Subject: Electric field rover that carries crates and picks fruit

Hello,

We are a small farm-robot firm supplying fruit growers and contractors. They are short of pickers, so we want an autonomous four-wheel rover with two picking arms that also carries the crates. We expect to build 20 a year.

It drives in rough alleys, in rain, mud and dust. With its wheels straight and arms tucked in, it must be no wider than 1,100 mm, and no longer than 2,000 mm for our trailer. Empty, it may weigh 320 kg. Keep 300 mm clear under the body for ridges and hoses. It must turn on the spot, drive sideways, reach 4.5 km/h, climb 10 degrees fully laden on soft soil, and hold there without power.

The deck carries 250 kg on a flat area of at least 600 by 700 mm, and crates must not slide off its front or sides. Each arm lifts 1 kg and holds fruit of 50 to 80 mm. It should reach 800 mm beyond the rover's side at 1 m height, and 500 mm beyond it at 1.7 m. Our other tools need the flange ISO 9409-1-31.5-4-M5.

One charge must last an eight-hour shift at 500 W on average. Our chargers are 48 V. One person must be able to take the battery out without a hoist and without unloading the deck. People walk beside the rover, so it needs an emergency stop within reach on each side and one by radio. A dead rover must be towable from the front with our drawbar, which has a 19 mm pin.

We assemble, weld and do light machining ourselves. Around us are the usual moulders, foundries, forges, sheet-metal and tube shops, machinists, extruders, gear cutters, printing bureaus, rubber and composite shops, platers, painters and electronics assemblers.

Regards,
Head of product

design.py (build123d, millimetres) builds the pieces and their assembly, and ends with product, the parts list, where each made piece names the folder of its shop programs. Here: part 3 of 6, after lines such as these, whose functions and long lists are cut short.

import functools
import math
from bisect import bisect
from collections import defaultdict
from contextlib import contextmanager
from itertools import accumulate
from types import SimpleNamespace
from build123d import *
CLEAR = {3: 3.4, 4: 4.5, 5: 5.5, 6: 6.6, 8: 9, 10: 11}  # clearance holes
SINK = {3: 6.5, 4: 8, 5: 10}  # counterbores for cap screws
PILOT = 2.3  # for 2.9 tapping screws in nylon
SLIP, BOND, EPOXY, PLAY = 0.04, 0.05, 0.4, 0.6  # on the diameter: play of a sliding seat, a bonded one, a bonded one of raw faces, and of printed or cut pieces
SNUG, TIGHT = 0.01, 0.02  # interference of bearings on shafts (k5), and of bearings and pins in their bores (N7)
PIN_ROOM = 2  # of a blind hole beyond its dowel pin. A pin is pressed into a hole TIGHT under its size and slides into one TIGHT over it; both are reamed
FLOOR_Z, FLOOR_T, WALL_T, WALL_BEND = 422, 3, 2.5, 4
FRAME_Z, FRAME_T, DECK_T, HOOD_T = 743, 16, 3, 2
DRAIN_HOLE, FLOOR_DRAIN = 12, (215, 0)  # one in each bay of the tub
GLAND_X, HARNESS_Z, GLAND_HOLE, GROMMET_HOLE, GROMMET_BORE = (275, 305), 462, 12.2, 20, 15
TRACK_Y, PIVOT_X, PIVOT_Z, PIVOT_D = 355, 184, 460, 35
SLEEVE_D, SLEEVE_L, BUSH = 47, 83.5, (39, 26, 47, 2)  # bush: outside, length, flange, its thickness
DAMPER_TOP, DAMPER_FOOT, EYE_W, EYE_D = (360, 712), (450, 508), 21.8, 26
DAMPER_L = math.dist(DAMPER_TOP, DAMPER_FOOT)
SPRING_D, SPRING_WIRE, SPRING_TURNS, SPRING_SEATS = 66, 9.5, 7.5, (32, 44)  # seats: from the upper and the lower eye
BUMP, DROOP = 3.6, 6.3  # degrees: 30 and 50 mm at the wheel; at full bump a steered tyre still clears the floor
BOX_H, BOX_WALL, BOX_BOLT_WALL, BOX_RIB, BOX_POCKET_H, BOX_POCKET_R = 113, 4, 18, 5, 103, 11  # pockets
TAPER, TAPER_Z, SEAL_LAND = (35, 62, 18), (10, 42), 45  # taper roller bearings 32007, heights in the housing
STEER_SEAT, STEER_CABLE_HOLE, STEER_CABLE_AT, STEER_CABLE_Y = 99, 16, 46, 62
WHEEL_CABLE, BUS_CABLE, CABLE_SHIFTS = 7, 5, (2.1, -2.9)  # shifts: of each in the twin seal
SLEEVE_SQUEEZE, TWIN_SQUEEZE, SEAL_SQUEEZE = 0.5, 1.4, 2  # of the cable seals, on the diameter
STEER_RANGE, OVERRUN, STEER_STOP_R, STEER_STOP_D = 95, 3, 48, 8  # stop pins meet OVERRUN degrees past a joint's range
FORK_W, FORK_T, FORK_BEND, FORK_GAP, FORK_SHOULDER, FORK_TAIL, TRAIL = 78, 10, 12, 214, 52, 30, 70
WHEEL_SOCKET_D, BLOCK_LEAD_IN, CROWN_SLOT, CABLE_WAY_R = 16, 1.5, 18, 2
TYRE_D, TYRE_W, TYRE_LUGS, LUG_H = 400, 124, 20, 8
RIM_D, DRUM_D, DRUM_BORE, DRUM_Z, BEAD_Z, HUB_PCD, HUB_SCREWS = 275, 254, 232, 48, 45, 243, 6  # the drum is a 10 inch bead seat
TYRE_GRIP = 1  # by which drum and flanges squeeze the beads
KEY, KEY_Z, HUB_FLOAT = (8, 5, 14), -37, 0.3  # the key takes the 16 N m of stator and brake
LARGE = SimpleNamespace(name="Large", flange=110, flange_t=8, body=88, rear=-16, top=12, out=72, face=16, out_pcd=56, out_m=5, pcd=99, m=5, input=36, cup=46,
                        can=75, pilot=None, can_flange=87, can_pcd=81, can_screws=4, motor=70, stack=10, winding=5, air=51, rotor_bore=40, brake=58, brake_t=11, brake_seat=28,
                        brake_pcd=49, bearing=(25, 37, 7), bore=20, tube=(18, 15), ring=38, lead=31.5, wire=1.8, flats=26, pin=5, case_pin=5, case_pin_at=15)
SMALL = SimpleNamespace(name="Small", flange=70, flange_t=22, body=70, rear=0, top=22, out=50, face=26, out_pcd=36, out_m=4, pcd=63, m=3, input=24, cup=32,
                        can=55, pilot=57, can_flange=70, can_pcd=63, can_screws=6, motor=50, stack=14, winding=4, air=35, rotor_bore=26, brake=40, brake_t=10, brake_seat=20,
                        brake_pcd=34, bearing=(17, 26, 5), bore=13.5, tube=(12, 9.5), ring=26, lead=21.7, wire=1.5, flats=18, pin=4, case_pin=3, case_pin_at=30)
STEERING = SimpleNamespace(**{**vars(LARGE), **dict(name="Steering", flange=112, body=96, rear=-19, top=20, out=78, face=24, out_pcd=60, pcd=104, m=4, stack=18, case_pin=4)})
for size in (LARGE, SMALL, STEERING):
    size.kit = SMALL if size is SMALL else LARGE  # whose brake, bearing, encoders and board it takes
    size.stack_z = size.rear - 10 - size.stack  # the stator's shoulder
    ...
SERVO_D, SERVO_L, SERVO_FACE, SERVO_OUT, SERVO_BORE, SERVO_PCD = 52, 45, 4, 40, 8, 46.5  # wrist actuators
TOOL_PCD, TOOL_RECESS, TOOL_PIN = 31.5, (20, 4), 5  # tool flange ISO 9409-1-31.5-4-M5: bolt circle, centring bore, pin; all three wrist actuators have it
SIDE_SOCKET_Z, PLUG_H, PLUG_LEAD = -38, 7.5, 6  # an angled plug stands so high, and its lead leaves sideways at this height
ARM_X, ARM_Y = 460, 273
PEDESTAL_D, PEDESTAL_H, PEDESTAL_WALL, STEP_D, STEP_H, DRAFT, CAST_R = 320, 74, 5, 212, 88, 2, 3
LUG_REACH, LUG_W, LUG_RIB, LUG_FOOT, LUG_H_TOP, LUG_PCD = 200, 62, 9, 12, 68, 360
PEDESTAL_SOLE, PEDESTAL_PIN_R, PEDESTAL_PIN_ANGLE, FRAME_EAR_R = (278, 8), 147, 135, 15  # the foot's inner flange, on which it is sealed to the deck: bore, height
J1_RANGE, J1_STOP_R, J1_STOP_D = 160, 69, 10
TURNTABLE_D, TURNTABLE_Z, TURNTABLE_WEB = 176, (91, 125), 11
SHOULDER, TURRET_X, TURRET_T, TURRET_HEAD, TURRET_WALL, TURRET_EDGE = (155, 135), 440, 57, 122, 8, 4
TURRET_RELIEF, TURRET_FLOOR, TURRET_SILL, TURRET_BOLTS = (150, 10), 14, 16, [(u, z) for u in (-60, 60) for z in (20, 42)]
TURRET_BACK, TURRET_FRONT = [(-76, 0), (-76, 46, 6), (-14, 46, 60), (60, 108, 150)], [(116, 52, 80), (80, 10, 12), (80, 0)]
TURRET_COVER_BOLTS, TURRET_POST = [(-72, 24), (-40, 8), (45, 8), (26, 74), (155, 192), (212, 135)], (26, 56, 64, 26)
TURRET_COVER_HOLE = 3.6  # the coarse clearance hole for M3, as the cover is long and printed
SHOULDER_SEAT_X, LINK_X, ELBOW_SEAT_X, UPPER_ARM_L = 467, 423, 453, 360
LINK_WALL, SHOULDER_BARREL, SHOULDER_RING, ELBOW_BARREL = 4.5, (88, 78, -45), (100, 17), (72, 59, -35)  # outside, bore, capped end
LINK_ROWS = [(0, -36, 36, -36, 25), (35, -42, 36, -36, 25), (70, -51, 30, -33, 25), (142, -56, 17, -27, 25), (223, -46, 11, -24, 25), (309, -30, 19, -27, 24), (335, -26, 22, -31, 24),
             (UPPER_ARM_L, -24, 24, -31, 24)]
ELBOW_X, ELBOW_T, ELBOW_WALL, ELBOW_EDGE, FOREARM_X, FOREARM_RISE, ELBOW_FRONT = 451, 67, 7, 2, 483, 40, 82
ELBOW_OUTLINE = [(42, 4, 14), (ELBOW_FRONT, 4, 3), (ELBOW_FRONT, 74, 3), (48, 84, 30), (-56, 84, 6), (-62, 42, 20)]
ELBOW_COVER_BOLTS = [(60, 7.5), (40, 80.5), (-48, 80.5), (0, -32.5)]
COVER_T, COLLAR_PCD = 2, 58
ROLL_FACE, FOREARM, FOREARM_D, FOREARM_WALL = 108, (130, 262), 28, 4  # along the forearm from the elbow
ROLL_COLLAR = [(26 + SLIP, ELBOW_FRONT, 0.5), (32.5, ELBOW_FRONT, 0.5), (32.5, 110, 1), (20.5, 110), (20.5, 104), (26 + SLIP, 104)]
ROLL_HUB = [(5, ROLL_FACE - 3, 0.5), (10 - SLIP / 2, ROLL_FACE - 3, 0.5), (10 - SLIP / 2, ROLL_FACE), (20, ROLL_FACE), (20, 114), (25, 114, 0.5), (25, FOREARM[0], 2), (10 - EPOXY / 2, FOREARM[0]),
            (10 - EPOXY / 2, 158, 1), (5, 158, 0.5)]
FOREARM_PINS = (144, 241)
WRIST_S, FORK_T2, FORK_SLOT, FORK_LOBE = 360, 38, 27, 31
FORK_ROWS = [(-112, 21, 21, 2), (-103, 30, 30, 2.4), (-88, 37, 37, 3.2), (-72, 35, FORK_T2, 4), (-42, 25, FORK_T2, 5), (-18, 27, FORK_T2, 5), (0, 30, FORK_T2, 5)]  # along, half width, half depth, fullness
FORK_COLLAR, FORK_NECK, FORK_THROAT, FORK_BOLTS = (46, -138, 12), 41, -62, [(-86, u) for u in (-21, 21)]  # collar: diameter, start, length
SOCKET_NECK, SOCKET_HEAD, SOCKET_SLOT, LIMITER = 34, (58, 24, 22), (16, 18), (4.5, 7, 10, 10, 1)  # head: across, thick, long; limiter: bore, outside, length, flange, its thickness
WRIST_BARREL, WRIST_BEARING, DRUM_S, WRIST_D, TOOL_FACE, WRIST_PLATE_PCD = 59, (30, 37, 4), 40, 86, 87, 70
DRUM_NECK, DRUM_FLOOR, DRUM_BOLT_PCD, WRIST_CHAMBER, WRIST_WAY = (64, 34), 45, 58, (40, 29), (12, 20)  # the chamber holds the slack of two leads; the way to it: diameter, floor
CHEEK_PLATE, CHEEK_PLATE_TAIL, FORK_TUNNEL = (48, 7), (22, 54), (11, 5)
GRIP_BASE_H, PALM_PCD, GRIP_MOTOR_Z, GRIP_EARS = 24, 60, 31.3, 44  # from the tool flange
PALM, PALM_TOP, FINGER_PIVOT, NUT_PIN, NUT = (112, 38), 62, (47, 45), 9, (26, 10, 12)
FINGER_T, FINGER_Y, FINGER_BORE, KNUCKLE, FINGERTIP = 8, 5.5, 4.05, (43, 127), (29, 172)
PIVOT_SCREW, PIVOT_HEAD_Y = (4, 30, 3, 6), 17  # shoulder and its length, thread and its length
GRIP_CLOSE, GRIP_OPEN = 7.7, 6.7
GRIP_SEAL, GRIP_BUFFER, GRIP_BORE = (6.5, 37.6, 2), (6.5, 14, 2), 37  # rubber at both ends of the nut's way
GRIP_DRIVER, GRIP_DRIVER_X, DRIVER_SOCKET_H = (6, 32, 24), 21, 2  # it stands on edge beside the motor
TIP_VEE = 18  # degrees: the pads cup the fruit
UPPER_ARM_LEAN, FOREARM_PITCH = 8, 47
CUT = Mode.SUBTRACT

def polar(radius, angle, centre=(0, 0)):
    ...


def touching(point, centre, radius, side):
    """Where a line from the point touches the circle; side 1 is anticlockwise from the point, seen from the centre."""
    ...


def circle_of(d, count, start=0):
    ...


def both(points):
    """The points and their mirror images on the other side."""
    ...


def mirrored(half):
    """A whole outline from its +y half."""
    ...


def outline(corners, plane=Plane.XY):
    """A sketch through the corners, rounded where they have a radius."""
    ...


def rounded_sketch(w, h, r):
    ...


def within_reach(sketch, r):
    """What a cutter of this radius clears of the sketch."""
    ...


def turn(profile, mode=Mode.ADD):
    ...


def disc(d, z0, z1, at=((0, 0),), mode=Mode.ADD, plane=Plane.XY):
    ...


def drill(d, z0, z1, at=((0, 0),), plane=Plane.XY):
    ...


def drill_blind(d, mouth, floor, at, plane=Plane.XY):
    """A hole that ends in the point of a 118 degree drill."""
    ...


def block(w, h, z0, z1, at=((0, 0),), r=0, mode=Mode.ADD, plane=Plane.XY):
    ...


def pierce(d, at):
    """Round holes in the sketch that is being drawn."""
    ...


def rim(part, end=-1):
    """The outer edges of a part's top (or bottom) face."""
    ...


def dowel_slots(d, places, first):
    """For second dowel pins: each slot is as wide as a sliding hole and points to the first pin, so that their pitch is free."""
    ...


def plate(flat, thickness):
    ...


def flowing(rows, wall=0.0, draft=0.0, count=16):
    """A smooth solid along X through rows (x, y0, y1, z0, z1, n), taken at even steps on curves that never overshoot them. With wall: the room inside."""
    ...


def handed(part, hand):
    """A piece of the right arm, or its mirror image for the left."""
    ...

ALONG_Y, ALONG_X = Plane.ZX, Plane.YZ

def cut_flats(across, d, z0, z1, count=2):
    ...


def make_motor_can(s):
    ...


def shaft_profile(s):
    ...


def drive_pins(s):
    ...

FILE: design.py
def make_rotor_shaft(s):
    """Its cup slides on the reducer's input and drives it by two pins; two flats take the brake's disc."""
    with BuildPart() as shaft:
        turn(shaft_profile(s))
        cut_flats(s.flats, s.brake_seat, s.wall_z, s.stack_z - 2)
        drill_blind(3 - TIGHT, s.rear - 6, s.rear - 11 - PIN_ROOM, drive_pins(s))
    return shaft.part


def liner_profile(s):
    outside, bore = s.tube
    return [(bore / 2, s.face, 0.5), (outside / 2 + 4 - BOND / 2, s.face), (outside / 2 + 4 - BOND / 2, s.face - 3, 0.3), (outside / 2, s.face - 3), (outside / 2, s.end_z, 0.3), (bore / 2, s.end_z, 0.3)]


def make_cable_liner(s):
    """Turns with the output, keeps the cable off the rotor and carries the output encoder's ring."""
    with BuildPart() as liner:
        turn(liner_profile(s))
    return liner.part


def make_large_motor_can():
    return make_motor_can(LARGE)


def make_small_motor_can():
    return make_motor_can(SMALL)


def make_large_rotor_shaft():
    return make_rotor_shaft(LARGE)


def make_small_rotor_shaft():
    return make_rotor_shaft(SMALL)


def make_steering_motor_can():
    return make_motor_can(STEERING)


def make_steering_rotor_shaft():
    return make_rotor_shaft(STEERING)


def make_steering_cable_liner():
    return make_cable_liner(STEERING)


def make_large_cable_liner():
    return make_cable_liner(LARGE)


def make_small_cable_liner():
    return make_cable_liner(SMALL)


# ---- Arms ----
SLOPE = math.tan(math.radians(DRAFT))
SEAT_T, PEDESTAL_RECESS, LUG_SPOT, CASTING_STOCK = 10, 114, 20, 2.5  # the pedestal's top under the reducer, and the faces for screw heads


def pedestal_skin():
    """The pedestal's outside as cast, with stock on foot and seat. Each lug is a wedge, hollowed to a foot between two ribs."""
    r, step, low, high, gap = PEDESTAL_D / 2, STEP_D / 2, -CASTING_STOCK, STEP_H + CASTING_STOCK, LUG_W / 2 - LUG_RIB
    with BuildPart() as hollow:
        room = outline(mirrored([(r + 0.5, gap, 2 * CAST_R), (LUG_REACH + 20, gap, 2 * CAST_R)]), Plane.XY.offset(LUG_FOOT + 2))
        extrude(room, LUG_H_TOP, dir=(0, 0, 1), taper=-DRAFT)
        fillet(rim(hollow, 0), CAST_R)
    with BuildPart() as lug:
        extrude(outline(mirrored([(r - 14, LUG_W / 2 + 1), (LUG_REACH + 10, LUG_W / 2 + 1)]), Plane.XY.offset(low)), LUG_H_TOP - low, dir=(0, 0, 1), taper=DRAFT)
        split(bisect_by=Plane((LUG_REACH, 0, low), z_dir=(LUG_H_TOP - low, 0, LUG_REACH - r - 16)), keep=Keep.BOTTOM)
        add(hollow.part, mode=CUT)
    with BuildPart() as skin:
        revolve(outline([(0, low), (r, low), (r - PEDESTAL_H * SLOPE, PEDESTAL_H, 4), (step, PEDESTAL_H, 3), (step - 1, high), (0, high)], Plane.XZ), Axis.Z)
        with PolarLocations(0, 4, 45):
            add(lug.part)
        fillet(skin.edges(Select.NEW).filter_by(lambda e: 0 < e.center().Z < LUG_H_TOP - 1), CAST_R)
    return skin.part


def pedestal_core():
    r, step, roof, under, bore = PEDESTAL_D / 2 - PEDESTAL_WALL, STEP_D / 2 - PEDESTAL_WALL, PEDESTAL_H - PEDESTAL_WALL, STEP_H - SEAT_T - 2, LARGE.body / 2 - CASTING_STOCK
    sole, high = PEDESTAL_SOLE[0] / 2, PEDESTAL_SOLE[1]
    room = [(sole, -CASTING_STOCK), (sole, high), (r - high * SLOPE, high, 3), (r - roof * SLOPE, roof, 4), (step - 2, roof, 3), (step - 3, under, 3), (bore, under), (bore - 0.5, STEP_H + CASTING_STOCK)]
    with BuildPart() as core:
        revolve(outline([(0, room[0][1]), *room, (0, room[-1][1])], Plane.XZ), Axis.Z)
    return core.part


def pedestal_slots():  # either arm uses one
    return dowel_slots(6, both([polar(PEDESTAL_PIN_R, PEDESTAL_PIN_ANGLE)]), (PEDESTAL_PIN_R, 0))


def make_pedestal():
    with BuildPart() as pedestal:
        add(pedestal_skin())
        add(pedestal_core(), mode=CUT)
        split(bisect_by=Plane.XY, keep=Keep.TOP)
        split(bisect_by=Plane.XY.offset(STEP_H), keep=Keep.BOTTOM)
        drill(LARGE.body, 0, STEP_H)
        drill(PEDESTAL_RECESS, 0, STEP_H - SEAT_T)
        drill(LUG_SPOT, LUG_FOOT, LUG_FOOT + 2, circle_of(LUG_PCD, 4, 45))
        drill(CLEAR[10], 0, LUG_FOOT, circle_of(LUG_PCD, 4, 45))
        drill(CLEAR[5], STEP_H - SEAT_T, STEP_H, circle_of(LARGE.pcd, 6, 30))
        drill(LARGE.case_pin + TIGHT, STEP_H - SEAT_T, STEP_H, [polar(LARGE.pcd / 2, LARGE.case_pin_at)])
        drill(J1_STOP_D - TIGHT, STEP_H - SEAT_T - 2, STEP_H, [(-J1_STOP_R, 0)])
        drill(6 + TIGHT, 0, PEDESTAL_SOLE[1], [(PEDESTAL_PIN_R, 0)])
        extrude(pedestal_slots(), PEDESTAL_SOLE[1], mode=CUT)
    return pedestal.part


J1_FACE = STEP_H + LARGE.face
TURNTABLE = [(8, J1_FACE), (LARGE.out / 2 + SLIP / 2, J1_FACE), (LARGE.out / 2 + SLIP / 2, J1_FACE - 2), (TURNTABLE_D / 2 - 8, J1_FACE - 2), (TURNTABLE_D / 2 - 8, TURNTABLE_Z[0]),
             (TURNTABLE_D / 2, TURNTABLE_Z[0], 1), (TURNTABLE_D / 2, TURNTABLE_Z[1], 2), (8, TURNTABLE_Z[1], 1)]
TURNTABLE_BOLTS = [(TURRET_X + z - ARM_X, u) for u, z in TURRET_BOLTS]
TURNTABLE_POCKET = (LARGE.out + 10, TURNTABLE_D - 20)  # a ring in the underside


TURRET_PINS, TURRET_PIN_DEPTH = [(-44, 20), (44, 20)], 5 + PIN_ROOM  # in the turret's foot
TURNTABLE_PINS = [(TURRET_X + z - ARM_X, u) for u, z in TURRET_PINS]


def turntable_pocket():
    """A lug is left in the ring, which meets the pedestal's stop pin.."""
    lug = 2 * J1_STOP_R * math.sin(math.radians(180 - J1_RANGE - OVERRUN)) - J1_STOP_D
    with BuildSketch() as ring:
        Circle(TURNTABLE_POCKET[1] / 2)
        Circle(TURNTABLE_POCKET[0] / 2, mode=CUT)
        Rectangle(TURNTABLE_D, lug, align=(Align.MIN, Align.CENTER), mode=CUT)
    return within_reach(ring.sketch, 8.5)


def make_turntable():
    bolts, floor = circle_of(LARGE.out_pcd, 6, 30), TURNTABLE_Z[1] - TURNTABLE_WEB
    with BuildPart() as table:
        turn(TURNTABLE)
        extrude(Pos(0, 0, J1_FACE - 2) * turntable_pocket(), floor - J1_FACE + 2, dir=(0, 0, 1), mode=CUT)
        drill(CLEAR[5], J1_FACE, TURNTABLE_Z[1], bolts)
        drill(SINK[5], J1_FACE + 9, TURNTABLE_Z[1], bolts)
        drill(CLEAR[6], floor, TURNTABLE_Z[1], TURNTABLE_BOLTS)
        drill(LARGE.pin + TIGHT, J1_FACE, J1_FACE + 5 + PIN_ROOM, [polar(LARGE.out_pcd / 2, 120)])
        drill(5 - TIGHT, TURNTABLE_Z[1] - 5 - PIN_ROOM, TURNTABLE_Z[1], TURNTABLE_PINS)
    return table.part


def turret_outline():
    r = TURRET_HEAD / 2
    with BuildSketch() as side:
        add(outline([*TURRET_BACK, touching(TURRET_BACK[-1], SHOULDER, r, -1), SHOULDER, touching(TURRET_FRONT[0], SHOULDER, r, 1), *TURRET_FRONT]))
        with Locations(SHOULDER):
            Circle(r)
    return side.sketch


def hollow_of(side, wall, corner, without=()):
    """The pocket inside an outline, with corners that a cutter can make."""
    with BuildSketch() as pocket:
        add(side)
        offset(amount=-wall)
        for shape in without:
            add(shape, mode=CUT)
        offset(amount=-corner)
        offset(amount=corner)
    return pocket.sketch


SHOULDER_FACE = SHOULDER_SEAT_X + LARGE.face - TURRET_X
WEB, TURRET_BORE, TURRET_CABLE_HOLE, ELBOW_BORE, ELBOW_FLOOR = 7, 22, 11, 16, 4  # the web is bolted to a reducer


def turret_pockets():
    """The shallow pocket over the whole back, and the deep one beside the reducer."""
    side, sill = turret_outline(), outline([(-200, -1), (200, -1), (200, TURRET_SILL), (-200, TURRET_SILL)])
    head = Pos(SHOULDER) * Sketch([Face(Wire.make_circle(TURRET_HEAD / 2 + 1))])
    return hollow_of(side, TURRET_WALL, 7, [sill]), hollow_of(side, TURRET_WALL, 7, [sill, head])


def turret_slot():
    first, second = ((z, u) for u, z in TURRET_PINS)
    return ALONG_Y * dowel_slots(5, [second], first)


def make_turret(hand):
    """x points outward and y up from the turntable's middle; the reducer enters from z = 0, the cable's pocket is open at the back."""
    with BuildPart() as turret:
        extrude(turret_outline(), TURRET_T, dir=(0, 0, 1))
        chamfer(rim(turret, 0), TURRET_EDGE)
        drill(TURRET_RELIEF[0], 0, TURRET_RELIEF[1], [SHOULDER])
        drill(LARGE.flange + 2, 0, SHOULDER_FACE - 2, [SHOULDER])
        drill(LARGE.out + SLIP, 0, SHOULDER_FACE, [SHOULDER])
        drill(TURRET_BORE, 0, TURRET_T, [SHOULDER])
        drill(CLEAR[5], 0, TURRET_T, [polar(LARGE.out_pcd / 2, a, SHOULDER) for a in range(0, 360, 60)])
        for pocket, floor in zip(turret_pockets(), (SHOULDER_FACE + WEB, TURRET_FLOOR)):
            extrude(Pos(0, 0, floor) * pocket, TURRET_T, dir=(0, 0, 1), mode=CUT)
        drill(3, TURRET_T - 10, TURRET_T, TURRET_COVER_BOLTS)
        drill(6, 0, TURRET_SILL + 1, [(z, u) for u, z in TURRET_BOLTS], ALONG_Y)
        drill_blind(5 + TIGHT, 0, TURRET_PIN_DEPTH, [(z, u) for u, z in TURRET_PINS[:1]], ALONG_Y)
        extrude(turret_slot(), TURRET_PIN_DEPTH, dir=(0, 1, 0), mode=CUT)
        drill(LARGE.pin + TIGHT, 0, SHOULDER_FACE + WEB, [polar(LARGE.out_pcd / 2, 90, SHOULDER)])
        drill(TURRET_CABLE_HOLE, 0, TURRET_SILL + 1, [(ARM_X - TURRET_X, 0)], ALONG_Y)
    return handed(turret.part, hand)


def make_turret_cover(hand):
    u0, u1, top, deep = TURRET_POST
    with BuildPart() as cover:
        extrude(turret_outline(), COVER_T, dir=(0, 0, 1))
        block(u1 - u0, top - 16, COVER_T, deep, [((u0 + u1) / 2, top / 2 + 8)], r=3)  # room for the cable's plug
        block(u1 - u0 - 5, top - 21, 0, deep - 2.5, [((u0 + u1) / 2, top / 2 + 8)], r=1, mode=CUT)
        drill(TURRET_COVER_HOLE, 0, COVER_T, TURRET_COVER_BOLTS)
    return handed(cover.part, hand)


SHOULDER_SEAT, ELBOW_SEAT = SHOULDER_SEAT_X - LINK_X, ELBOW_SEAT_X - 4 - LINK_X
RING_FLOOR, REGISTER_FLOOR = SHOULDER_SEAT + LARGE.rear - 8, ELBOW_SEAT - 22


@functools.cache
def link_loft(wall):
    return flowing([(*row, 2.5) for row in LINK_ROWS], wall, DRAFT)


def upper_arm_skin(stock=0):
    """Link and barrels as cast, parted at z = 0; stock is left on the barrels' ends."""
    (d2, _, cap2), (ring, ring_z), (d3, _, cap3), flange = SHOULDER_BARREL, SHOULDER_RING, ELBOW_BARREL, LARGE.flange / 2
    with BuildPart() as skin:
        add(link_loft(0))
        revolve(outline([(0, cap2 - stock), (d2 / 2 - 0.5 - stock * SLOPE, cap2 - stock), (d2 / 2 + 1, 0), (d2 / 2 + 0.5, ring_z - 5, CAST_R), (ring / 2, ring_z), (ring / 2, SHOULDER_SEAT - 12, CAST_R),
                         (flange, SHOULDER_SEAT - 10), (flange, SHOULDER_SEAT + stock), (0, SHOULDER_SEAT + stock)], Plane.XZ), Axis.Z)
        fillet(skin.edges(Select.NEW), CAST_R)
        barrel = outline([(UPPER_ARM_L, cap3 - stock), (UPPER_ARM_L + d3 / 2 + 0.5 + (cap3 - stock) * SLOPE, cap3 - stock), (UPPER_ARM_L + d3 / 2 + 0.5, 0),
                          (UPPER_ARM_L + d3 / 2 + 0.5 - (ELBOW_SEAT + stock) * SLOPE, ELBOW_SEAT + stock), (UPPER_ARM_L, ELBOW_SEAT + stock)], Plane.XZ)
        revolve(barrel, Axis((UPPER_ARM_L, 0, 0), (0, 0, 1)))
    return skin.part


def upper_arm_core(stock=0, prints=1):
    """The cored room."""
    (_, bore2, cap2), (_, bore3, cap3), neck = SHOULDER_BARREL, ELBOW_BARREL, SMALL.pilot / 2 - CASTING_STOCK
    low, high = cap3 - stock - prints, ELBOW_SEAT + stock + prints
    elbow_room = [(0, low), (bore3 / 2, low), (bore3 / 2, REGISTER_FLOOR), (neck, REGISTER_FLOOR + 14), (neck, high), (0, high)]
    with BuildPart() as core:
        disc(bore2, cap2 - stock - prints, SHOULDER_SEAT + stock + prints)
        disc(LARGE.body - 2 * stock, RING_FLOOR + stock, SHOULDER_SEAT + stock + prints)
        revolve(outline([(UPPER_ARM_L + r, z) for r, z in elbow_room], Plane.XZ), Axis((UPPER_ARM_L, 0, 0), (0, 0, 1)))
        add(link_loft(LINK_WALL))
    return core.part


CAP_SEAT, CAP_SPIGOT = 2.5, 7  # bored out on the diameter, and how deep
CAP_BOSS = 0.625  # the raised middle, as a share of the barrel


def make_upper_arm(hand):
    """x runs from the shoulder to the elbow; both reducers sit toward +z."""
    with BuildPart() as arm:
        add(upper_arm_skin())
        add(upper_arm_core(), mode=CUT)
        for (d, bore, cap), x in ((SHOULDER_BARREL, 0), (ELBOW_BARREL, UPPER_ARM_L)):
            drill(bore + CAP_SEAT, cap, cap + CAP_SPIGOT + 0.5, [(x, 0)])
            drill(3, -d, d, [(cap + CAP_SPIGOT / 2 + 0.5, x)], ALONG_Y)  # set screws on the cap
        drill(SMALL.pilot, REGISTER_FLOOR, ELBOW_SEAT, [(UPPER_ARM_L, 0)])
        drill(5, SHOULDER_SEAT - 12, SHOULDER_SEAT, circle_of(LARGE.pcd, 6))
        drill(3, ELBOW_SEAT - 11, ELBOW_SEAT, [(UPPER_ARM_L + x, y) for x, y in circle_of(SMALL.pcd, 6)])
        drill(LARGE.case_pin + TIGHT, SHOULDER_SEAT - 5 - PIN_ROOM, SHOULDER_SEAT, [polar(LARGE.pcd / 2, LARGE.case_pin_at)])
        drill(SMALL.case_pin + TIGHT, ELBOW_SEAT - 4 - PIN_ROOM, ELBOW_SEAT, [polar(SMALL.pcd / 2, 180 + SMALL.case_pin_at, (UPPER_ARM_L, 0))])
    return handed(arm.part, hand)


def cap_profile(barrel):
    r, seat = barrel[0] / 2 - 2, (barrel[1] + CAP_SEAT - SLIP) / 2
    boss = CAP_BOSS * barrel[0] / 2
    return [(0, 5), (boss, 5, 1), (boss, 3), (r, 3, 1), (r, 0), (seat, 0), (seat, -CAP_SPIGOT, 0.4), (seat - 2, -CAP_SPIGOT), (seat - 2, 1), (0, 1)]


def make_barrel_cap(barrel):
    with BuildPart() as cap:
        turn(cap_profile(barrel))
    return cap.part


def make_shoulder_cap():
    return make_barrel_cap(SHOULDER_BARREL)

def make_elbow_cap():
    return make_barrel_cap(ELBOW_BARREL)


def elbow_outline():
    r = ELBOW_BARREL[0] / 2
    with BuildSketch() as side:
        add(outline([touching(ELBOW_OUTLINE[0], (0, 0), r, -1), *ELBOW_OUTLINE, touching(ELBOW_OUTLINE[-1], (0, 0), r, 1), (0, 0)]))
        Circle(r)
    return side.sketch


ELBOW_FACE, ROLL_Z = ELBOW_SEAT_X + SMALL.face - ELBOW_X, FOREARM_X - ELBOW_X
ELBOW_RELIEF, ROLL_ROOM = ELBOW_BARREL[0] + 4, (SERVO_D + 0.5, ROLL_FACE - SERVO_FACE - SERVO_L - 1)
ELBOW_BEND = 90 - UPPER_ARM_LEAN - FOREARM_PITCH


def elbow_pockets():
    """The shallow pocket over the whole back, and the deep one beside the reducer."""
    side, front = elbow_outline(), outline([(ELBOW_FRONT - 10, -50), (200, -50), (200, 150), (ELBOW_FRONT - 10, 150)])
    return hollow_of(side, ELBOW_WALL, 9, [front]), hollow_of(side, ELBOW_WALL, 9, [front, Sketch([Face(Wire.make_circle(ELBOW_RELIEF / 2 + 4))])])


def make_elbow(hand):
    """x runs along the forearm from the elbow's axis; the reducer enters from z = 0, the pocket is open at the back."""
    roll = (FOREARM_RISE, ROLL_Z)
    with BuildPart() as elbow:
        extrude(elbow_outline(), ELBOW_T, dir=(0, 0, 1))
        chamfer(rim(elbow, 0), ELBOW_EDGE)
        drill(ELBOW_RELIEF, 0, ELBOW_FACE - 2)
        drill(SMALL.out + SLIP, 0, ELBOW_FACE)
        drill(ELBOW_BORE, 0, ELBOW_T)
        drill(CLEAR[4], 0, ELBOW_T, circle_of(SMALL.out_pcd, 6))
        drill(SMALL.pin + TIGHT, 0, ELBOW_FACE + WEB, [(0, SMALL.out_pcd / 2)])
        for pocket, floor in zip(elbow_pockets(), (ELBOW_FACE + WEB, ELBOW_FLOOR)):
            extrude(Pos(0, 0, floor) * pocket, ELBOW_T, dir=(0, 0, 1), mode=CUT)
        drill(3, ELBOW_T - 10, ELBOW_T, ELBOW_COVER_BOLTS)
        drill(*ROLL_ROOM, ELBOW_FRONT, [roll], ALONG_X)
        drill(3, ELBOW_FRONT - 9.5, ELBOW_FRONT, [polar(COLLAR_PCD / 2, a, roll) for a in range(45, 360, 90)], ALONG_X)
    return handed(elbow.part, hand)


def flat_elbow_cover():
    with BuildSketch() as flat:
        add(elbow_outline())
        pierce(CLEAR[3], ELBOW_COVER_BOLTS)
    return flat.sketch


def make_elbow_cover():
    return plate(flat_elbow_cover(), COVER_T)


def make_right_turret():
    return make_turret(1)


def make_left_turret():
    return make_turret(-1)


def make_right_turret_cover():
    return make_turret_cover(1)


def make_left_turret_cover():
    return make_turret_cover(-1)


def make_right_upper_arm():
    return make_upper_arm(1)


def make_left_upper_arm():
    return make_upper_arm(-1)


def make_right_elbow():
    return make_elbow(1)


def make_left_elbow():
    return make_elbow(-1)


def make_roll_collar():
    top, lip = ROLL_COLLAR[2][1], ROLL_FACE - SERVO_FACE
    with BuildPart() as collar:
        turn(ROLL_COLLAR)
        drill(CLEAR[3], ELBOW_FRONT, top, circle_of(COLLAR_PCD, 4, 45))
        drill(CLEAR[3], lip, top, circle_of(SERVO_PCD, 4))
    return collar.part


def make_roll_hub():
    bolts = circle_of(TOOL_PCD, 4, 45)
    with BuildPart() as hub:
        turn(ROLL_HUB)
        drill(CLEAR[5], ROLL_FACE, FOREARM[0], bolts)
        drill(SINK[5], ROLL_FACE + 10, FOREARM[0], bolts)
        drill_blind(TOOL_PIN + TIGHT, ROLL_FACE, ROLL_FACE + 5 + PIN_ROOM, [(TOOL_PCD / 2, 0)])
        drill(4, -11, 11, [(0, FOREARM_PINS[0])], ALONG_X)
    return hub.part


def make_forearm():
    with BuildPart() as forearm:
        disc(FOREARM_D, *FOREARM)
        drill(FOREARM_D - 2 * FOREARM_WALL, *FOREARM)
        drill(CLEAR[4], -FOREARM_D, FOREARM_D, [(0, FOREARM_PINS[0])], ALONG_X)
        drill(4, -FOREARM_D, FOREARM_D, [(FOREARM_PINS[1], 0)], ALONG_Y)
    return forearm.part


FORK_TUNNEL_Z, JOURNAL_FLANGE, JOURNAL_BORE = FORK_T2 - 4.5, (44, 4), 26  # the actuator's sockets lie inside the journal's bore
WRIST_HALF = FORK_SLOT - 1
WRIST_JOURNAL = [(JOURNAL_BORE / 2, FORK_SLOT + JOURNAL_FLANGE[1], 1), (JOURNAL_FLANGE[0] / 2, FORK_SLOT + JOURNAL_FLANGE[1], 0.5), (JOURNAL_FLANGE[0] / 2, FORK_SLOT), (WRIST_BEARING[0] / 2 + 1, FORK_SLOT), (WRIST_BEARING[0] / 2 + 1, WRIST_HALF),
                 ((WRIST_BEARING[0] + SNUG) / 2, WRIST_HALF), ((WRIST_BEARING[0] + SNUG) / 2, WRIST_HALF - WRIST_BEARING[2], 0.4), (JOURNAL_BORE / 2, WRIST_HALF - WRIST_BEARING[2], 0.4)]


def make_wrist_journal():
    with BuildPart() as journal:
        turn(WRIST_JOURNAL)
    return journal.part


def cheek_plate_outline(play=0):
    width, length = CHEEK_PLATE_TAIL
    with BuildSketch() as side:
        Circle((CHEEK_PLATE[0] + play) / 2)
        with Locations((-length / 2, 0)):
            RectangleRounded(length + play, width + play, 5)
        fillet(side.vertices().filter_by(lambda v: abs(math.hypot(v.X, v.Y) - (CHEEK_PLATE[0] + play) / 2) < 0.01 and v.X < 0 and abs(v.Y) > 1), 7)
    return side.sketch


def make_cheek_plate():
    """Screwed and pinned to the actuator metal on metal."""
    top = FORK_SLOT + CHEEK_PLATE[1]
    with BuildPart() as lever:
        extrude(Pos(0, 0, FORK_SLOT) * cheek_plate_outline(), CHEEK_PLATE[1], dir=(0, 0, 1))
        drill(SERVO_OUT + SLIP, FORK_SLOT, WRIST_HALF + SERVO_FACE)
        drill(CLEAR[5], FORK_SLOT, top, circle_of(TOOL_PCD, 4, 45))
        drill(TOOL_PIN + TIGHT, FORK_SLOT, top, [(TOOL_PCD / 2, 0)])
    return lever.part


COLLAR_S, NECK_S, HEAD_S = WRIST_S + FORK_COLLAR[1], WRIST_S + FORK_ROWS[0][0], FOREARM[1] + 2
HEAD_END = HEAD_S + SOCKET_HEAD[2]
FORK_SOCKET = [((FOREARM_D + EPOXY) / 2, COLLAR_S, 0.5), (FORK_COLLAR[0] / 2, COLLAR_S, 0.5), (FORK_COLLAR[0] / 2, COLLAR_S + FORK_COLLAR[2]), (FORK_NECK / 2, COLLAR_S + FORK_COLLAR[2]), (FORK_NECK / 2, NECK_S),
               (SOCKET_NECK / 2, NECK_S), (SOCKET_NECK / 2, HEAD_S), (SOCKET_HEAD[0] / 2, HEAD_S), (SOCKET_HEAD[0] / 2, HEAD_END, 0.5), (SOCKET_SLOT[0] / 2 - 1, HEAD_END),
               (SOCKET_SLOT[0] / 2 - 1, FOREARM[1]), ((FOREARM_D + EPOXY) / 2, FOREARM[1])]


def socket_slot():  # the lead's way to the idle cheek
    return rounded_sketch(SOCKET_SLOT[0], 2 * SOCKET_HEAD[1], 7)


def make_fork_socket():
    """Bonded and screwed on the forearm's end. Both cheeks are screwed on the flats of its head, which they hide. z runs along the forearm, y along the wrist's axis."""
    with BuildPart() as socket:
        turn(FORK_SOCKET)
        cut_flats(SOCKET_HEAD[1], SOCKET_HEAD[0], HEAD_S, HEAD_END)
        extrude(Pos(0, 0, HEAD_END) * socket_slot(), -SOCKET_SLOT[1], mode=CUT)
        drill(4, -SOCKET_HEAD[1], SOCKET_HEAD[1], [(WRIST_S + x, u) for x, u in FORK_BOLTS], ALONG_Y)
        drill(CLEAR[4], -FORK_NECK, FORK_NECK, [(FOREARM_PINS[1], 0)], ALONG_Y)
    return socket.part


def make_fork_half(driven):
    """Half of the wrist's fork: x runs along the forearm to the wrist's axis, z out along that axis."""
    (across, thick, length), start, head = SOCKET_HEAD, FORK_ROWS[0][0], HEAD_S - WRIST_S
    with BuildPart() as half:
        disc(2 * FORK_LOBE, 0, FORK_T2 + 0.3)
        fillet(rim(half), 6)
        add(flowing([(x, -w, w, -h, h, n) for x, w, h, n in FORK_ROWS]))
        block(400, 200, -60, 0.2, mode=CUT)
        block(2 * FORK_SLOT, 200, -60, 60, [(0, FORK_THROAT + 100)], r=14, mode=CUT, plane=Plane((0, 0, 0), (0, 0, 1), (0, 1, 0)))
        drill(SOCKET_NECK + PLAY, start - 1, head + 1, plane=ALONG_X)
        block(length + PLAY, across + PLAY, 0, thick / 2, [(head + length / 2, 0)], mode=CUT)  # seats on the socket's head
        drill(LIMITER[1] + EPOXY, 0, FORK_T2, FORK_BOLTS)
        drill(LIMITER[3] + PLAY, thick / 2 + LIMITER[2] - LIMITER[4], FORK_T2, FORK_BOLTS)
        block(FORK_THROAT - head - 4, 20, 0, FORK_SLOT - 3, [((FORK_THROAT + head - 4) / 2, 0)], mode=CUT)
        if driven:
            extrude(cheek_plate_outline(EPOXY), FORK_SLOT + CHEEK_PLATE[1], dir=(0, 0, 1), mode=CUT)
            drill(SINK[5] + 0.5, FORK_SLOT, FORK_T2 + 1, circle_of(TOOL_PCD, 4, 45))
        else:
            (wide, high), (flange, deep) = FORK_TUNNEL, JOURNAL_FLANGE
            drill(flange + EPOXY, FORK_SLOT, FORK_SLOT + deep)
            drill(WRIST_BEARING[0] + 3, FORK_SLOT, FORK_TUNNEL_Z + high / 2)
            block(-FORK_THROAT + 8, wide, FORK_TUNNEL_Z - high / 2, FORK_TUNNEL_Z + high / 2, [(FORK_THROAT / 2 - 4, 0)], mode=CUT)  # the tunnel passes the lead with its plug
            block(20, wide, 0, FORK_TUNNEL_Z + 1, [(FORK_THROAT - 15, 0)], mode=CUT)
    return half.part


def make_driven_cheek():
    return make_fork_half(True)


def make_idle_cheek():
    return make_fork_half(False)


WRIST_PLATE_S, WRIST_PLATE_T, SIDE_SOCKET_Y = TOOL_FACE - SERVO_FACE, 1.5, -SIDE_SOCKET_Z - WRIST_HALF
DRUM_BOLTS, WRIST_PLATE_BOLTS = circle_of(DRUM_BOLT_PCD, 4, 45), circle_of(WRIST_PLATE_PCD, 4)


def wrist_outline():
    r = WRIST_BARREL / 2
    with BuildSketch(ALONG_Y) as side:
        Circle(r)
        Rectangle(DRUM_NECK[1], 2 * r, align=(Align.MIN, Align.CENTER))
    return side.sketch


def make_wrist():
    """z runs along the tool from the wrist's axis, y along that axis toward the idle cheek. The actuator lies in it with heat paste."""
    floor, top = SERVO_L - WRIST_HALF, DRUM_NECK[1]
    with BuildPart() as wrist:
        extrude(wrist_outline(), WRIST_HALF, both=True)
        drill(SERVO_D + SLIP, -WRIST_HALF, floor, plane=ALONG_Y)
        drill(WRIST_BEARING[1] - 2.5, floor, WRIST_HALF, plane=ALONG_Y)
        drill(WRIST_BEARING[1] - TIGHT, WRIST_HALF - WRIST_BEARING[2], WRIST_HALF, plane=ALONG_Y)
        drill(CLEAR[3], floor, WRIST_HALF, circle_of(SERVO_PCD, 4, 45), ALONG_Y)
        drill(SINK[3], WRIST_HALF - 3.2, WRIST_HALF, circle_of(SERVO_PCD, 4, 45), ALONG_Y)
        drill(*WRIST_CHAMBER, top)
        drill(*WRIST_WAY, top, [(0, SIDE_SOCKET_Y)])  # the plug's way from the chamber
        drill(3, top - 10, top, DRUM_BOLTS)
    return wrist.part


def drum_profile():
    """Corners as for a sketch: (radius, z) or (radius, z, radius of the corner)."""
    r, (neck, low), spigot, seat = WRIST_D / 2, DRUM_NECK, (WRIST_CHAMBER[0] - SLIP) / 2, WRIST_PLATE_S - SERVO_L - 0.5
    outside = [(spigot - 0.4, low - 2), (spigot, low - 1.6), (spigot, low), (neck / 2, low), (neck / 2, DRUM_S), (r - 2.5, DRUM_S + 4, 9), (r, DRUM_S + 26), (r, WRIST_PLATE_S)]
    return [(spigot - 2, low - 2), *outside, ((SERVO_D + SLIP) / 2, WRIST_PLATE_S), ((SERVO_D + SLIP) / 2, seat), (spigot - 2, seat)]


def drum_pocket(d):
    with BuildSketch() as pocket:
        Circle(d / 2)
        pierce(9, WRIST_PLATE_BOLTS)
    return within_reach(pocket.sketch, 5.5)


DRUM_POCKETS, DRUM_GROOVE = [(WRIST_D - 8, DRUM_FLOOR + 10), (WRIST_D - 16, DRUM_FLOOR)], (WRIST_D - 2, DRUM_S + 26, DRUM_S + 28)


def make_wrist_drum():
    d, z0, z1 = DRUM_GROOVE
    with BuildPart() as drum:
        revolve(outline(drum_profile(), Plane.XZ), Axis.Z)
        turn([(d / 2, z0), (WRIST_D, z0), (WRIST_D, z1), (d / 2, z1)], CUT)
        for size, floor in DRUM_POCKETS:
            extrude(Pos(0, 0, floor) * drum_pocket(size), WRIST_PLATE_S, dir=(0, 0, 1), mode=CUT)
        drill(CLEAR[3], DRUM_NECK[1], DRUM_FLOOR, DRUM_BOLTS)
        drill(3, WRIST_PLATE_S - 9, WRIST_PLATE_S, WRIST_PLATE_BOLTS)
    return drum.part


def flat_wrist_plate():
    with BuildSketch() as flat:
        Circle(WRIST_D / 2 - 4)
        pierce(SERVO_OUT + 1, [(0, 0)])
        pierce(CLEAR[3], circle_of(SERVO_PCD, 4) + WRIST_PLATE_BOLTS)
    return flat.sketch


def make_wrist_plate():
    return plate(flat_wrist_plate(), WRIST_PLATE_T)


BASE_SKIRT, BASE_RELIEF, BASE_FLOOR = 1 - SERVO_FACE, (SERVO_OUT - 1, WRIST_D - 6, 1.5), 4


def base_profile():
    """Corners as for a sketch."""
    r, bore = WRIST_D / 2, SERVO_BORE / 2 + 1
    return [(bore, BASE_SKIRT), (r, BASE_SKIRT), (r, 12, 10), (r - 8, GRIP_BASE_H), (bore, GRIP_BASE_H)]


def base_pocket():
    with BuildSketch() as pocket:
        Circle(WRIST_D / 2 - 10.5)
        pierce(8, circle_of(PALM_PCD, 4, 45))
    return within_reach(pocket.sketch, 4.5)


def make_gripper_base():
    """Stands on the tool flange at z = 0, on its spigot and pin; its skirt covers the wrist plate's screws."""
    (inside, outside, depth), spigot = BASE_RELIEF, (TOOL_RECESS[0] - SLIP) / 2
    with BuildPart() as base:
        revolve(outline(base_profile(), Plane.XZ), Axis.Z)
        turn([(spigot - 0.4, BASE_SKIRT), (outside / 2, BASE_SKIRT), (outside / 2, depth), (inside / 2, depth), (inside / 2, 0), (spigot, 0), (spigot, BASE_SKIRT + 0.4)], CUT)
        extrude(Pos(0, 0, BASE_FLOOR) * base_pocket(), GRIP_BASE_H, dir=(0, 0, 1), mode=CUT)
        drill(3, GRIP_BASE_H - 10, GRIP_BASE_H, circle_of(PALM_PCD, 4, 45))
        drill(CLEAR[5], 0, BASE_FLOOR, circle_of(TOOL_PCD, 4, 45))
        drill(TOOL_PIN + TIGHT, 0, BASE_FLOOR, [(TOOL_PCD / 2, 0)])
    return base.part


GRIP_FACE_Z, NUT_TOP = GRIP_MOTOR_Z - GRIP_SEAL[2], FINGER_PIVOT[1] + NUT[2] / 2 + GRIP_OPEN


def flat_washer(bore, d, _):
    with BuildSketch() as flat:
        Circle(d / 2)
        Circle(bore / 2, mode=CUT)
    return flat.sketch


def make_gripper_seal():
    """Shuts the nut's way off from motor and driver, so that rain and juice leave by the fingers' slots."""
    return plate(flat_washer(*GRIP_SEAL), GRIP_SEAL[2])


def make_gripper_buffer():
    return plate(flat_washer(*GRIP_BUFFER), GRIP_BUFFER[2])


def make_palm():
    (w, t), (px, pz), lid = PALM, FINGER_PIVOT, GRIP_MOTOR_Z + 2
    side, roof = FINGER_Y + FINGER_T + PLAY / 2, NUT_TOP + 1
    face = Plane((0, t / 2, 0), (1, 0, 0), (0, -1, 0))
    with BuildPart() as palm:
        extrude(outline([(-w / 2 + 20, lid - 2), (w / 2 - 20, lid - 2), (w / 2 + 2, pz - 8, 7), (w / 2 - 2, pz + 9, 7), (14, PALM_TOP + 1, 60), (-14, PALM_TOP + 1, 60), (2 - w / 2, pz + 9, 7), (-w / 2 - 2, pz - 8, 7)], face), t)
        fillet(palm.faces().filter_by(Plane.XZ).edges().filter_by(lambda e: e.center().Z > lid - 1.9), 3)
        turn([(0, GRIP_BASE_H), (WRIST_D / 2 - 8, GRIP_BASE_H), (WRIST_D / 2 - 8, lid - 4, 1), (27, lid - 4), (25, lid + 2), (0, lid + 2)])
        drill(GRIP_BORE, GRIP_BASE_H, GRIP_MOTOR_Z)
        block(GRIP_EARS + 9, 9, GRIP_BASE_H, GRIP_FACE_Z, r=4, mode=CUT, plane=Plane.XY.rotated((0, 0, 90)))
        block(NUT[0] + PLAY, 2 * side, GRIP_MOTOR_Z, roof, mode=CUT)  # the nut's way
        drill(GRIP_BUFFER[1] + EPOXY, roof, NUT_TOP + GRIP_BUFFER[2])
        for k in (1, -1):  # a slot for each finger
            block(w / 2, FINGER_T + PLAY, GRIP_MOTOR_Z, roof, [(k * w / 2 - k * 18, -k * (FINGER_Y + FINGER_T / 2))], mode=CUT)
            block(34, FINGER_T + PLAY, GRIP_MOTOR_Z, PALM_TOP + 2, [(k * (px + 3), -k * (FINGER_Y + FINGER_T / 2))], mode=CUT)
        for k in (1, -1):  # a shoulder screw through each finger, its head on the finger's side
            pivot = [(pz, k * px)]
            drill(PIVOT_SCREW[0] + 0.3, -t, t, pivot, ALONG_Y)
            drill(7.5, -k * PIVOT_HEAD_Y, -k * t, pivot, ALONG_Y)
            drill(8.5, k * (PIVOT_SCREW[1] - PIVOT_HEAD_Y), k * t, pivot, ALONG_Y)
        drill(CLEAR[3], GRIP_BASE_H, lid + 2, circle_of(PALM_PCD, 4, 45))
        drill(6, lid - 6, PALM_TOP, circle_of(PALM_PCD, 4, 45))
        block(GRIP_DRIVER[0] + 8, GRIP_DRIVER[1] + 1, GRIP_BASE_H, BASE_FLOOR + GRIP_DRIVER[2] + 0.5, [(GRIP_DRIVER_X + GRIP_DRIVER[0] / 2 - 3.5, 0)], mode=CUT)  # room for the driver
        disc(6.5, GRIP_MOTOR_Z, pz - 3, both([(0, GRIP_EARS / 2)]))
        drill(PILOT, GRIP_FACE_Z, pz - 4, both([(0, GRIP_EARS / 2)]))
    return palm.part


def make_finger_nut():
    with BuildPart() as nut:
        block(*NUT[:2], -NUT[2] / 2, NUT[2] / 2)
        drill(6, -NUT[2], NUT[2])
        drill(3 - TIGHT, -NUT[1], NUT[1], [(0, k * NUT_PIN) for k in (1, -1)], ALONG_Y)
    return nut.part


TIP_PINS = [(KNUCKLE[0], KNUCKLE[1] - 3), (KNUCKLE[0] - 1, KNUCKLE[1] + 6)]


def flat_finger():
    """In the gripper's own place: x across, y from the tool flange. The lever's open slot takes the nut's pin."""
    (px, pz), (kx, kz) = FINGER_PIVOT, KNUCKLE
    with BuildSketch() as flat:
        add(outline([(NUT_PIN - 4, pz - 4.5, 1), (px + 7, pz - 7, 6), (kx + 4, kz + 11, 3), (kx - 6, kz + 11, 3), (px - 8, pz + 5, 5), (NUT_PIN - 4, pz + 4.5, 1)]))
        with Locations((NUT_PIN - 4, pz)):
            SlotOverall(14, 3.3, mode=CUT)
    return flat.sketch


def make_finger():
    with BuildPart() as finger:
        extrude(flat_finger(), FINGER_T, dir=(0, 0, 1))
        drill(FINGER_BORE, 0, FINGER_T, [FINGER_PIVOT])
        drill(3, 0, FINGER_T, TIP_PINS)
    return finger.part


PAD, TIP_W = (16, 15, 3), 2 * FINGER_Y + 6
TIP_FACET = (FINGERTIP[1] - KNUCKLE[1] - 12) / 2
TIP_HOLLOW = (FINGERTIP[0] + TIP_FACET * math.tan(math.radians(TIP_VEE)), FINGERTIP[1] - TIP_FACET)


def make_fingertip():
    """Drawn like the finger, with z = 0 in the gripper's middle plane. Its heel passes the other tip's as they close."""
    (kx, kz), (tx, tz) = KNUCKLE, FINGERTIP
    with BuildPart() as tip:
        extrude(outline([(kx + 6, kz - 8, 3), (kx + 5, kz + 13, 8), (tx + 6, tz, 2), (tx, tz), TIP_HOLLOW, (tx, kz + 12), (kx - 8, kz - 8)], Plane.XY.offset(-TIP_W / 2)), TIP_W)
        extrude(outline([(tx + 1, kz + 11), (3, kz - 6, 2), (6, kz - 13, 2), (kx - 7, kz - 6)], Plane.XY.offset(-TIP_W / 2)), TIP_W / 2 - 1)
        block(30, 22, FINGER_Y, TIP_W, [(kx, kz + 1)], mode=CUT)
        drill(CLEAR[3], -TIP_W, TIP_W, TIP_PINS)
        drill(SINK[3], -TIP_W, FINGER_Y - 9, TIP_PINS)
    return tip.part


def flat_finger_pad():
    with BuildSketch() as flat:
        RectangleRounded(*PAD[:2], 2)
    return flat.sketch


def make_finger_pad():
    return plate(flat_finger_pad(), PAD[2])


# ---- Bought parts, to their outside sizes ----
SCREW_KINDS = {"Cap": "ISO4762", "Button": "ISO7380", "Set": "ISO4026"}
HEADS = {"Cap": {3: 5.5, 4: 7, 5: 8.5, 6: 10, 8: 13, 10: 16}, "Button": {3: 5.7, 4: 7.6, 5: 9.5, 6: 10.5, 8: 14, 10: 17.5}}
KEY_SIZE, NUTS = {3: 2.5, 4: 3, 5: 4, 6: 5, 8: 6, 10: 8}, {3: (5.5, 4), 6: (10, 7), 10: (16, 11.4)}


def hexagon(flats, z0, z1, mode=Mode.ADD):
    extrude(outline(circle_of(flats / math.cos(math.pi / 6), 6), Plane.XY.offset(z0)), z1 - z0, dir=(0, 0, 1), mode=mode)


def make_screw(kind, m, length):
    r, top = m / 2, {"Cap": m, "Button": 0.55 * m, "Set": 0}[kind]
    head = [] if kind == "Set" else [(HEADS[kind][m] / 2, 0), (HEADS[kind][m] / 2, top, 0.1 * m if kind == "Cap" else 0.4 * m)]
    with BuildPart() as screw:
        turn([(0, -length), (r, -length, 0.1 * m), (r, 0), *head, (0, top)])
        hexagon(KEY_SIZE[m] * (1 if kind == "Cap" else 0.6), top - 0.4 * m, top, CUT)
    return screw.part


def make_tapping_screw():
    with BuildPart() as screw:
        turn([(0, -9.5), (0.3, -9.5), (1.45, -7.2), (1.45, 0), (2.75, 0), (2.75, 2.3, 0.9), (0, 2.3)])
    return screw.part


def make_nut(m, flats, height):
    with BuildPart() as nut:
        hexagon(flats, 0, height)
        drill(m, 0, height)
    return nut.part


def make_ring(bore, d, length, z=0):
    with BuildPart() as ring:
        disc(d, z, z + length)
        if bore:
            drill(bore, z, z + length)
    return ring.part


def make_bearing_ring(size, outer):
    bore, d, width = size
    parting = bore + 0.32 * (d - bore)
    with BuildPart() as ring:
        turn([(parting / 2 + 0.3, 0), (d / 2, 0, 0.3), (d / 2, width, 0.3), (parting / 2 + 0.3, width)] if outer else [(bore / 2, 0), (parting / 2, 0), (parting / 2, width), (bore / 2, width)])
    return ring.part


def make_taper_ring(outer):
    """Cup, or cone with its rollers; the cone's large end is up."""
    (bore, d, width), small, large = TAPER, 24, 28.5
    with BuildPart() as ring:
        turn([(small + 0.05, 0), (d / 2, 0, 0.3), (d / 2, width, 0.3), (large + 0.05, width)] if outer else [(bore / 2, 0), (small, 0), (large, width), (bore / 2, width)])
    return ring.part


def make_seal(shaft, d, width):
    """Open toward z = 0."""
    with BuildPart() as seal:
        turn([(d / 2 - 1.5, 0), (d / 2, 0, 0.4), (d / 2, width, 0.4), (shaft / 2 + 0.8, width), (shaft / 2, 3), (shaft / 2, 2), (shaft / 2 + 2.5, 1.5), (shaft / 2 + 2.5, width - 2), (d / 2 - 1.5, width - 2)])
    return seal.part


def make_pivot_bush():
    d, length, flange, t = BUSH
    with BuildPart() as bush:
        turn([(PIVOT_D / 2, t), (flange / 2, t), (flange / 2, 0), (d / 2, 0), (d / 2, t - length, 0.5), (PIVOT_D / 2, t - length)])
    return bush.part


def make_key():
    with BuildPart() as key:
        with BuildSketch():
            SlotOverall(KEY[2], KEY[0])
        extrude(amount=KEY[1])
    return key.part


def make_shoulder_screw():
    d, length, m, thread = PIVOT_SCREW
    with BuildPart() as pivot:
        turn([(0, 3), (3.5, 3, 0.3), (3.5, 0), (d / 2 - 0.01, 0), (d / 2 - 0.01, -length), (m / 2, -length), (m / 2, -length - thread), (0, -length - thread)])
        with BuildSketch(Plane.XY.offset(3)):
            RegularPolygon(1.25, 6, major_radius=False)
        extrude(amount=-2, mode=CUT)
    return pivot.part


def make_grommet(hole=GROMMET_HOLE, bore=GROMMET_BORE):
    """The panel lies below z = 0; the small lip is pushed through it."""
    r, bore = hole / 2, bore / 2
    with BuildPart() as grommet:
        turn([(bore, -DECK_T - 1.5), (r + 0.8, -DECK_T - 1.5), (r + 0.8, -DECK_T), (r, -DECK_T), (r, 0), (r + 2.5, 0), (r + 2.5, 2, 0.8), (bore, 2)])
    return grommet.part


def make_drain_valve():
    """Pushed up through the panel, which lies below z = 0; its lips let water out and none in."""
    r = DRAIN_HOLE / 2
    with BuildPart() as valve:
        turn([(3, 1), (r + 0.6, 1), (r + 0.6, 0), (r, 0), (r, -FLOOR_T), (r + 2.5, -FLOOR_T), (r + 2.5, -FLOOR_T - 2), (4.5, -FLOOR_T - 2), (1.5, -14), (0.3, -14), (3, -FLOOR_T - 2)])
    return valve.part


def make_wheel_socket():
    """Screwed into the fork's leg from inside, whose face is z = 0; its lead leaves along +y."""
    with BuildPart() as socket:
        disc(20, -16, 0)
        disc(11, 0, 18, [(-8, 0)], plane=ALONG_Y)
        disc(WHEEL_SOCKET_D, 0, FORK_T + 12)
        drill(11, FORK_T, FORK_T + 12)
    return socket.part


def make_wheel_plug():
    """Its lead leaves along -y."""
    with BuildPart() as plug:
        disc(19, FORK_T + 5, FORK_T + 31)
        disc(11, -16, 0, [(FORK_T + 24, 0)], plane=ALONG_Y)
        drill(WHEEL_SOCKET_D, FORK_T + 5, FORK_T + 12)
        disc(10.8, FORK_T + 2, FORK_T + 12)
    return plug.part


def make_dome_nut():
    with BuildPart() as nut:
        hexagon(10, 0, 5)
        revolve(outline([(0, 5), (4.75, 5), (4.75, 12, 4.5), (0, 12)], Plane.XZ), Axis.Z)
        drill(6, 0, 8)
    return nut.part


def make_cable_gland():
    with BuildPart() as gland:
        turn([(0, -8), (6, -8, 0.7), (6, 0), (7.2, 0), (7.2, 21, 3), (0, 21)])
        hexagon(15, 1, 5)
        hexagon(15, 6, 13)
        drill(WHEEL_CABLE, -8, 21)
    return gland.part


def make_twin_seal():
    with BuildPart() as seal:
        disc(STEER_CABLE_HOLE + TWIN_SQUEEZE, BOX_POCKET_H - BOX_H, 0)
        for d, shift in zip((WHEEL_CABLE, BUS_CABLE), CABLE_SHIFTS):
            drill(d, BOX_POCKET_H - BOX_H, 0, [(shift, shift)])
    return seal.part


def damper_length(swing):
    reach, angle = math.dist(DAMPER_FOOT, (PIVOT_X, PIVOT_Z)), math.degrees(math.atan2(DAMPER_FOOT[1] - PIVOT_Z, DAMPER_FOOT[0] - PIVOT_X))
    return math.dist(DAMPER_TOP, polar(reach, angle + swing, (PIVOT_X, PIVOT_Z)))


PISTON_Z, SPRING_L = (92, 102), DAMPER_L - sum(SPRING_SEATS)


def make_damper_body():
    """From the upper eye at z = 0 down along +z; the ends of its bore stop the piston."""
    low, high, seat = PISTON_Z[0] - DAMPER_L + damper_length(BUMP), PISTON_Z[1] - DAMPER_L + damper_length(-DROOP), SPRING_SEATS[0]
    with BuildPart() as body:
        turn([(0, 8), (10, 8), (10, seat - 8), (SPRING_D / 2 + 1, seat - 6), (SPRING_D / 2 + 1, seat), (17, seat), (17, high + 10, 2), (6.05, high + 10), (6.05, high), (14, high), (14, low), (0, low)])
        disc(EYE_D, -EYE_W / 2, EYE_W / 2, plane=ALONG_X)
        drill(10.1, -EYE_W, EYE_W, plane=ALONG_X)
    return body.part


def make_damper_rod():
    seat, eye = DAMPER_L - SPRING_SEATS[1], [(0, DAMPER_L)]
    with BuildPart() as rod:
        turn([(0, PISTON_Z[0]), (13.95, PISTON_Z[0]), (13.95, PISTON_Z[1]), (6, PISTON_Z[1]), (6, seat), (SPRING_D / 2 + 1, seat), (SPRING_D / 2 + 1, seat + 4), (10, seat + 12), (10, DAMPER_L - 8), (0, DAMPER_L - 8)])
        disc(EYE_D, -EYE_W / 2, EYE_W / 2, eye, plane=ALONG_X)
        drill(10.1, -EYE_W, EYE_W, eye, ALONG_X)
    return rod.part


def make_damper_spring():
    height = SPRING_L - SPRING_WIRE
    with BuildPart() as spring:
        path = Edge.make_helix(height / SPRING_TURNS, height, (SPRING_D - SPRING_WIRE) / 2, (0, 0, SPRING_WIRE / 2))
        with BuildSketch(Plane(path @ 0, z_dir=path % 0)):
            Circle(SPRING_WIRE / 2)
        sweep(path=path, is_frenet=True)
    return spring.part


def make_tyre():
    """Foam-filled, with two rows of angled lugs that run over the shoulders."""
    r, w = TYRE_D / 2, TYRE_W / 2
    side = [(DRUM_D / 2 - TYRE_GRIP, BEAD_Z + TYRE_GRIP), (RIM_D / 2 + 0.5, BEAD_Z + TYRE_GRIP), (RIM_D / 2 + 6, w - 6, 6), (r - 42, w + 1, 30), (r - LUG_H - 5, w - 8, 22), (r - LUG_H, 14, 80)]
    tread = outline([(r - 27, 0), (r - 27, w - 0.5), (r - 5, w - 3, 18), (r, 14, 80), (r, 0)], Plane.XZ)
    with BuildPart() as lug:
        revolve(Rot(0, 0, -15) * tread, Axis.Z, 30)
        extrude(outline([(-22, 1.5), (0, 32), (2, w + 2), (35, w + 2), (32, 26), (12, 1.5)], ALONG_X), r + 1, dir=(1, 0, 0), mode=Mode.INTERSECT)
    rows = (lug.part, mirror(lug.part, Plane.XY))
    with BuildPart() as tyre:
        revolve(Rot(0, 0, -4) * outline(mirrored(side), Plane.XZ), Axis.Z)
        add([Rot(0, 0, 360 * (i + row / 2) / TYRE_LUGS) * mirror(rows[row], Plane.XY, mode=Mode.PRIVATE) for i in range(TYRE_LUGS) for row in (0, 1)])
    return tyre.part


def make_stator(bore, d, z0, z1, end, inner, outer, slots=18):
    """Laminations with their end windings, which lie between the diameters inner and outer."""
    with BuildPart() as stator:
        disc(outer, z0 - end, z1 + end)
        drill(inner, z0 - end, z1 + end)
        for z in (z0 - end / 2, z1 + end / 2):
            with Locations((0, 0, z)), PolarLocations((inner + outer) / 4, slots):
                Box(outer - inner, d / 60, end, mode=CUT)
        disc(d, z0, z1)
        drill(bore, z0, z1)
    return stator.part
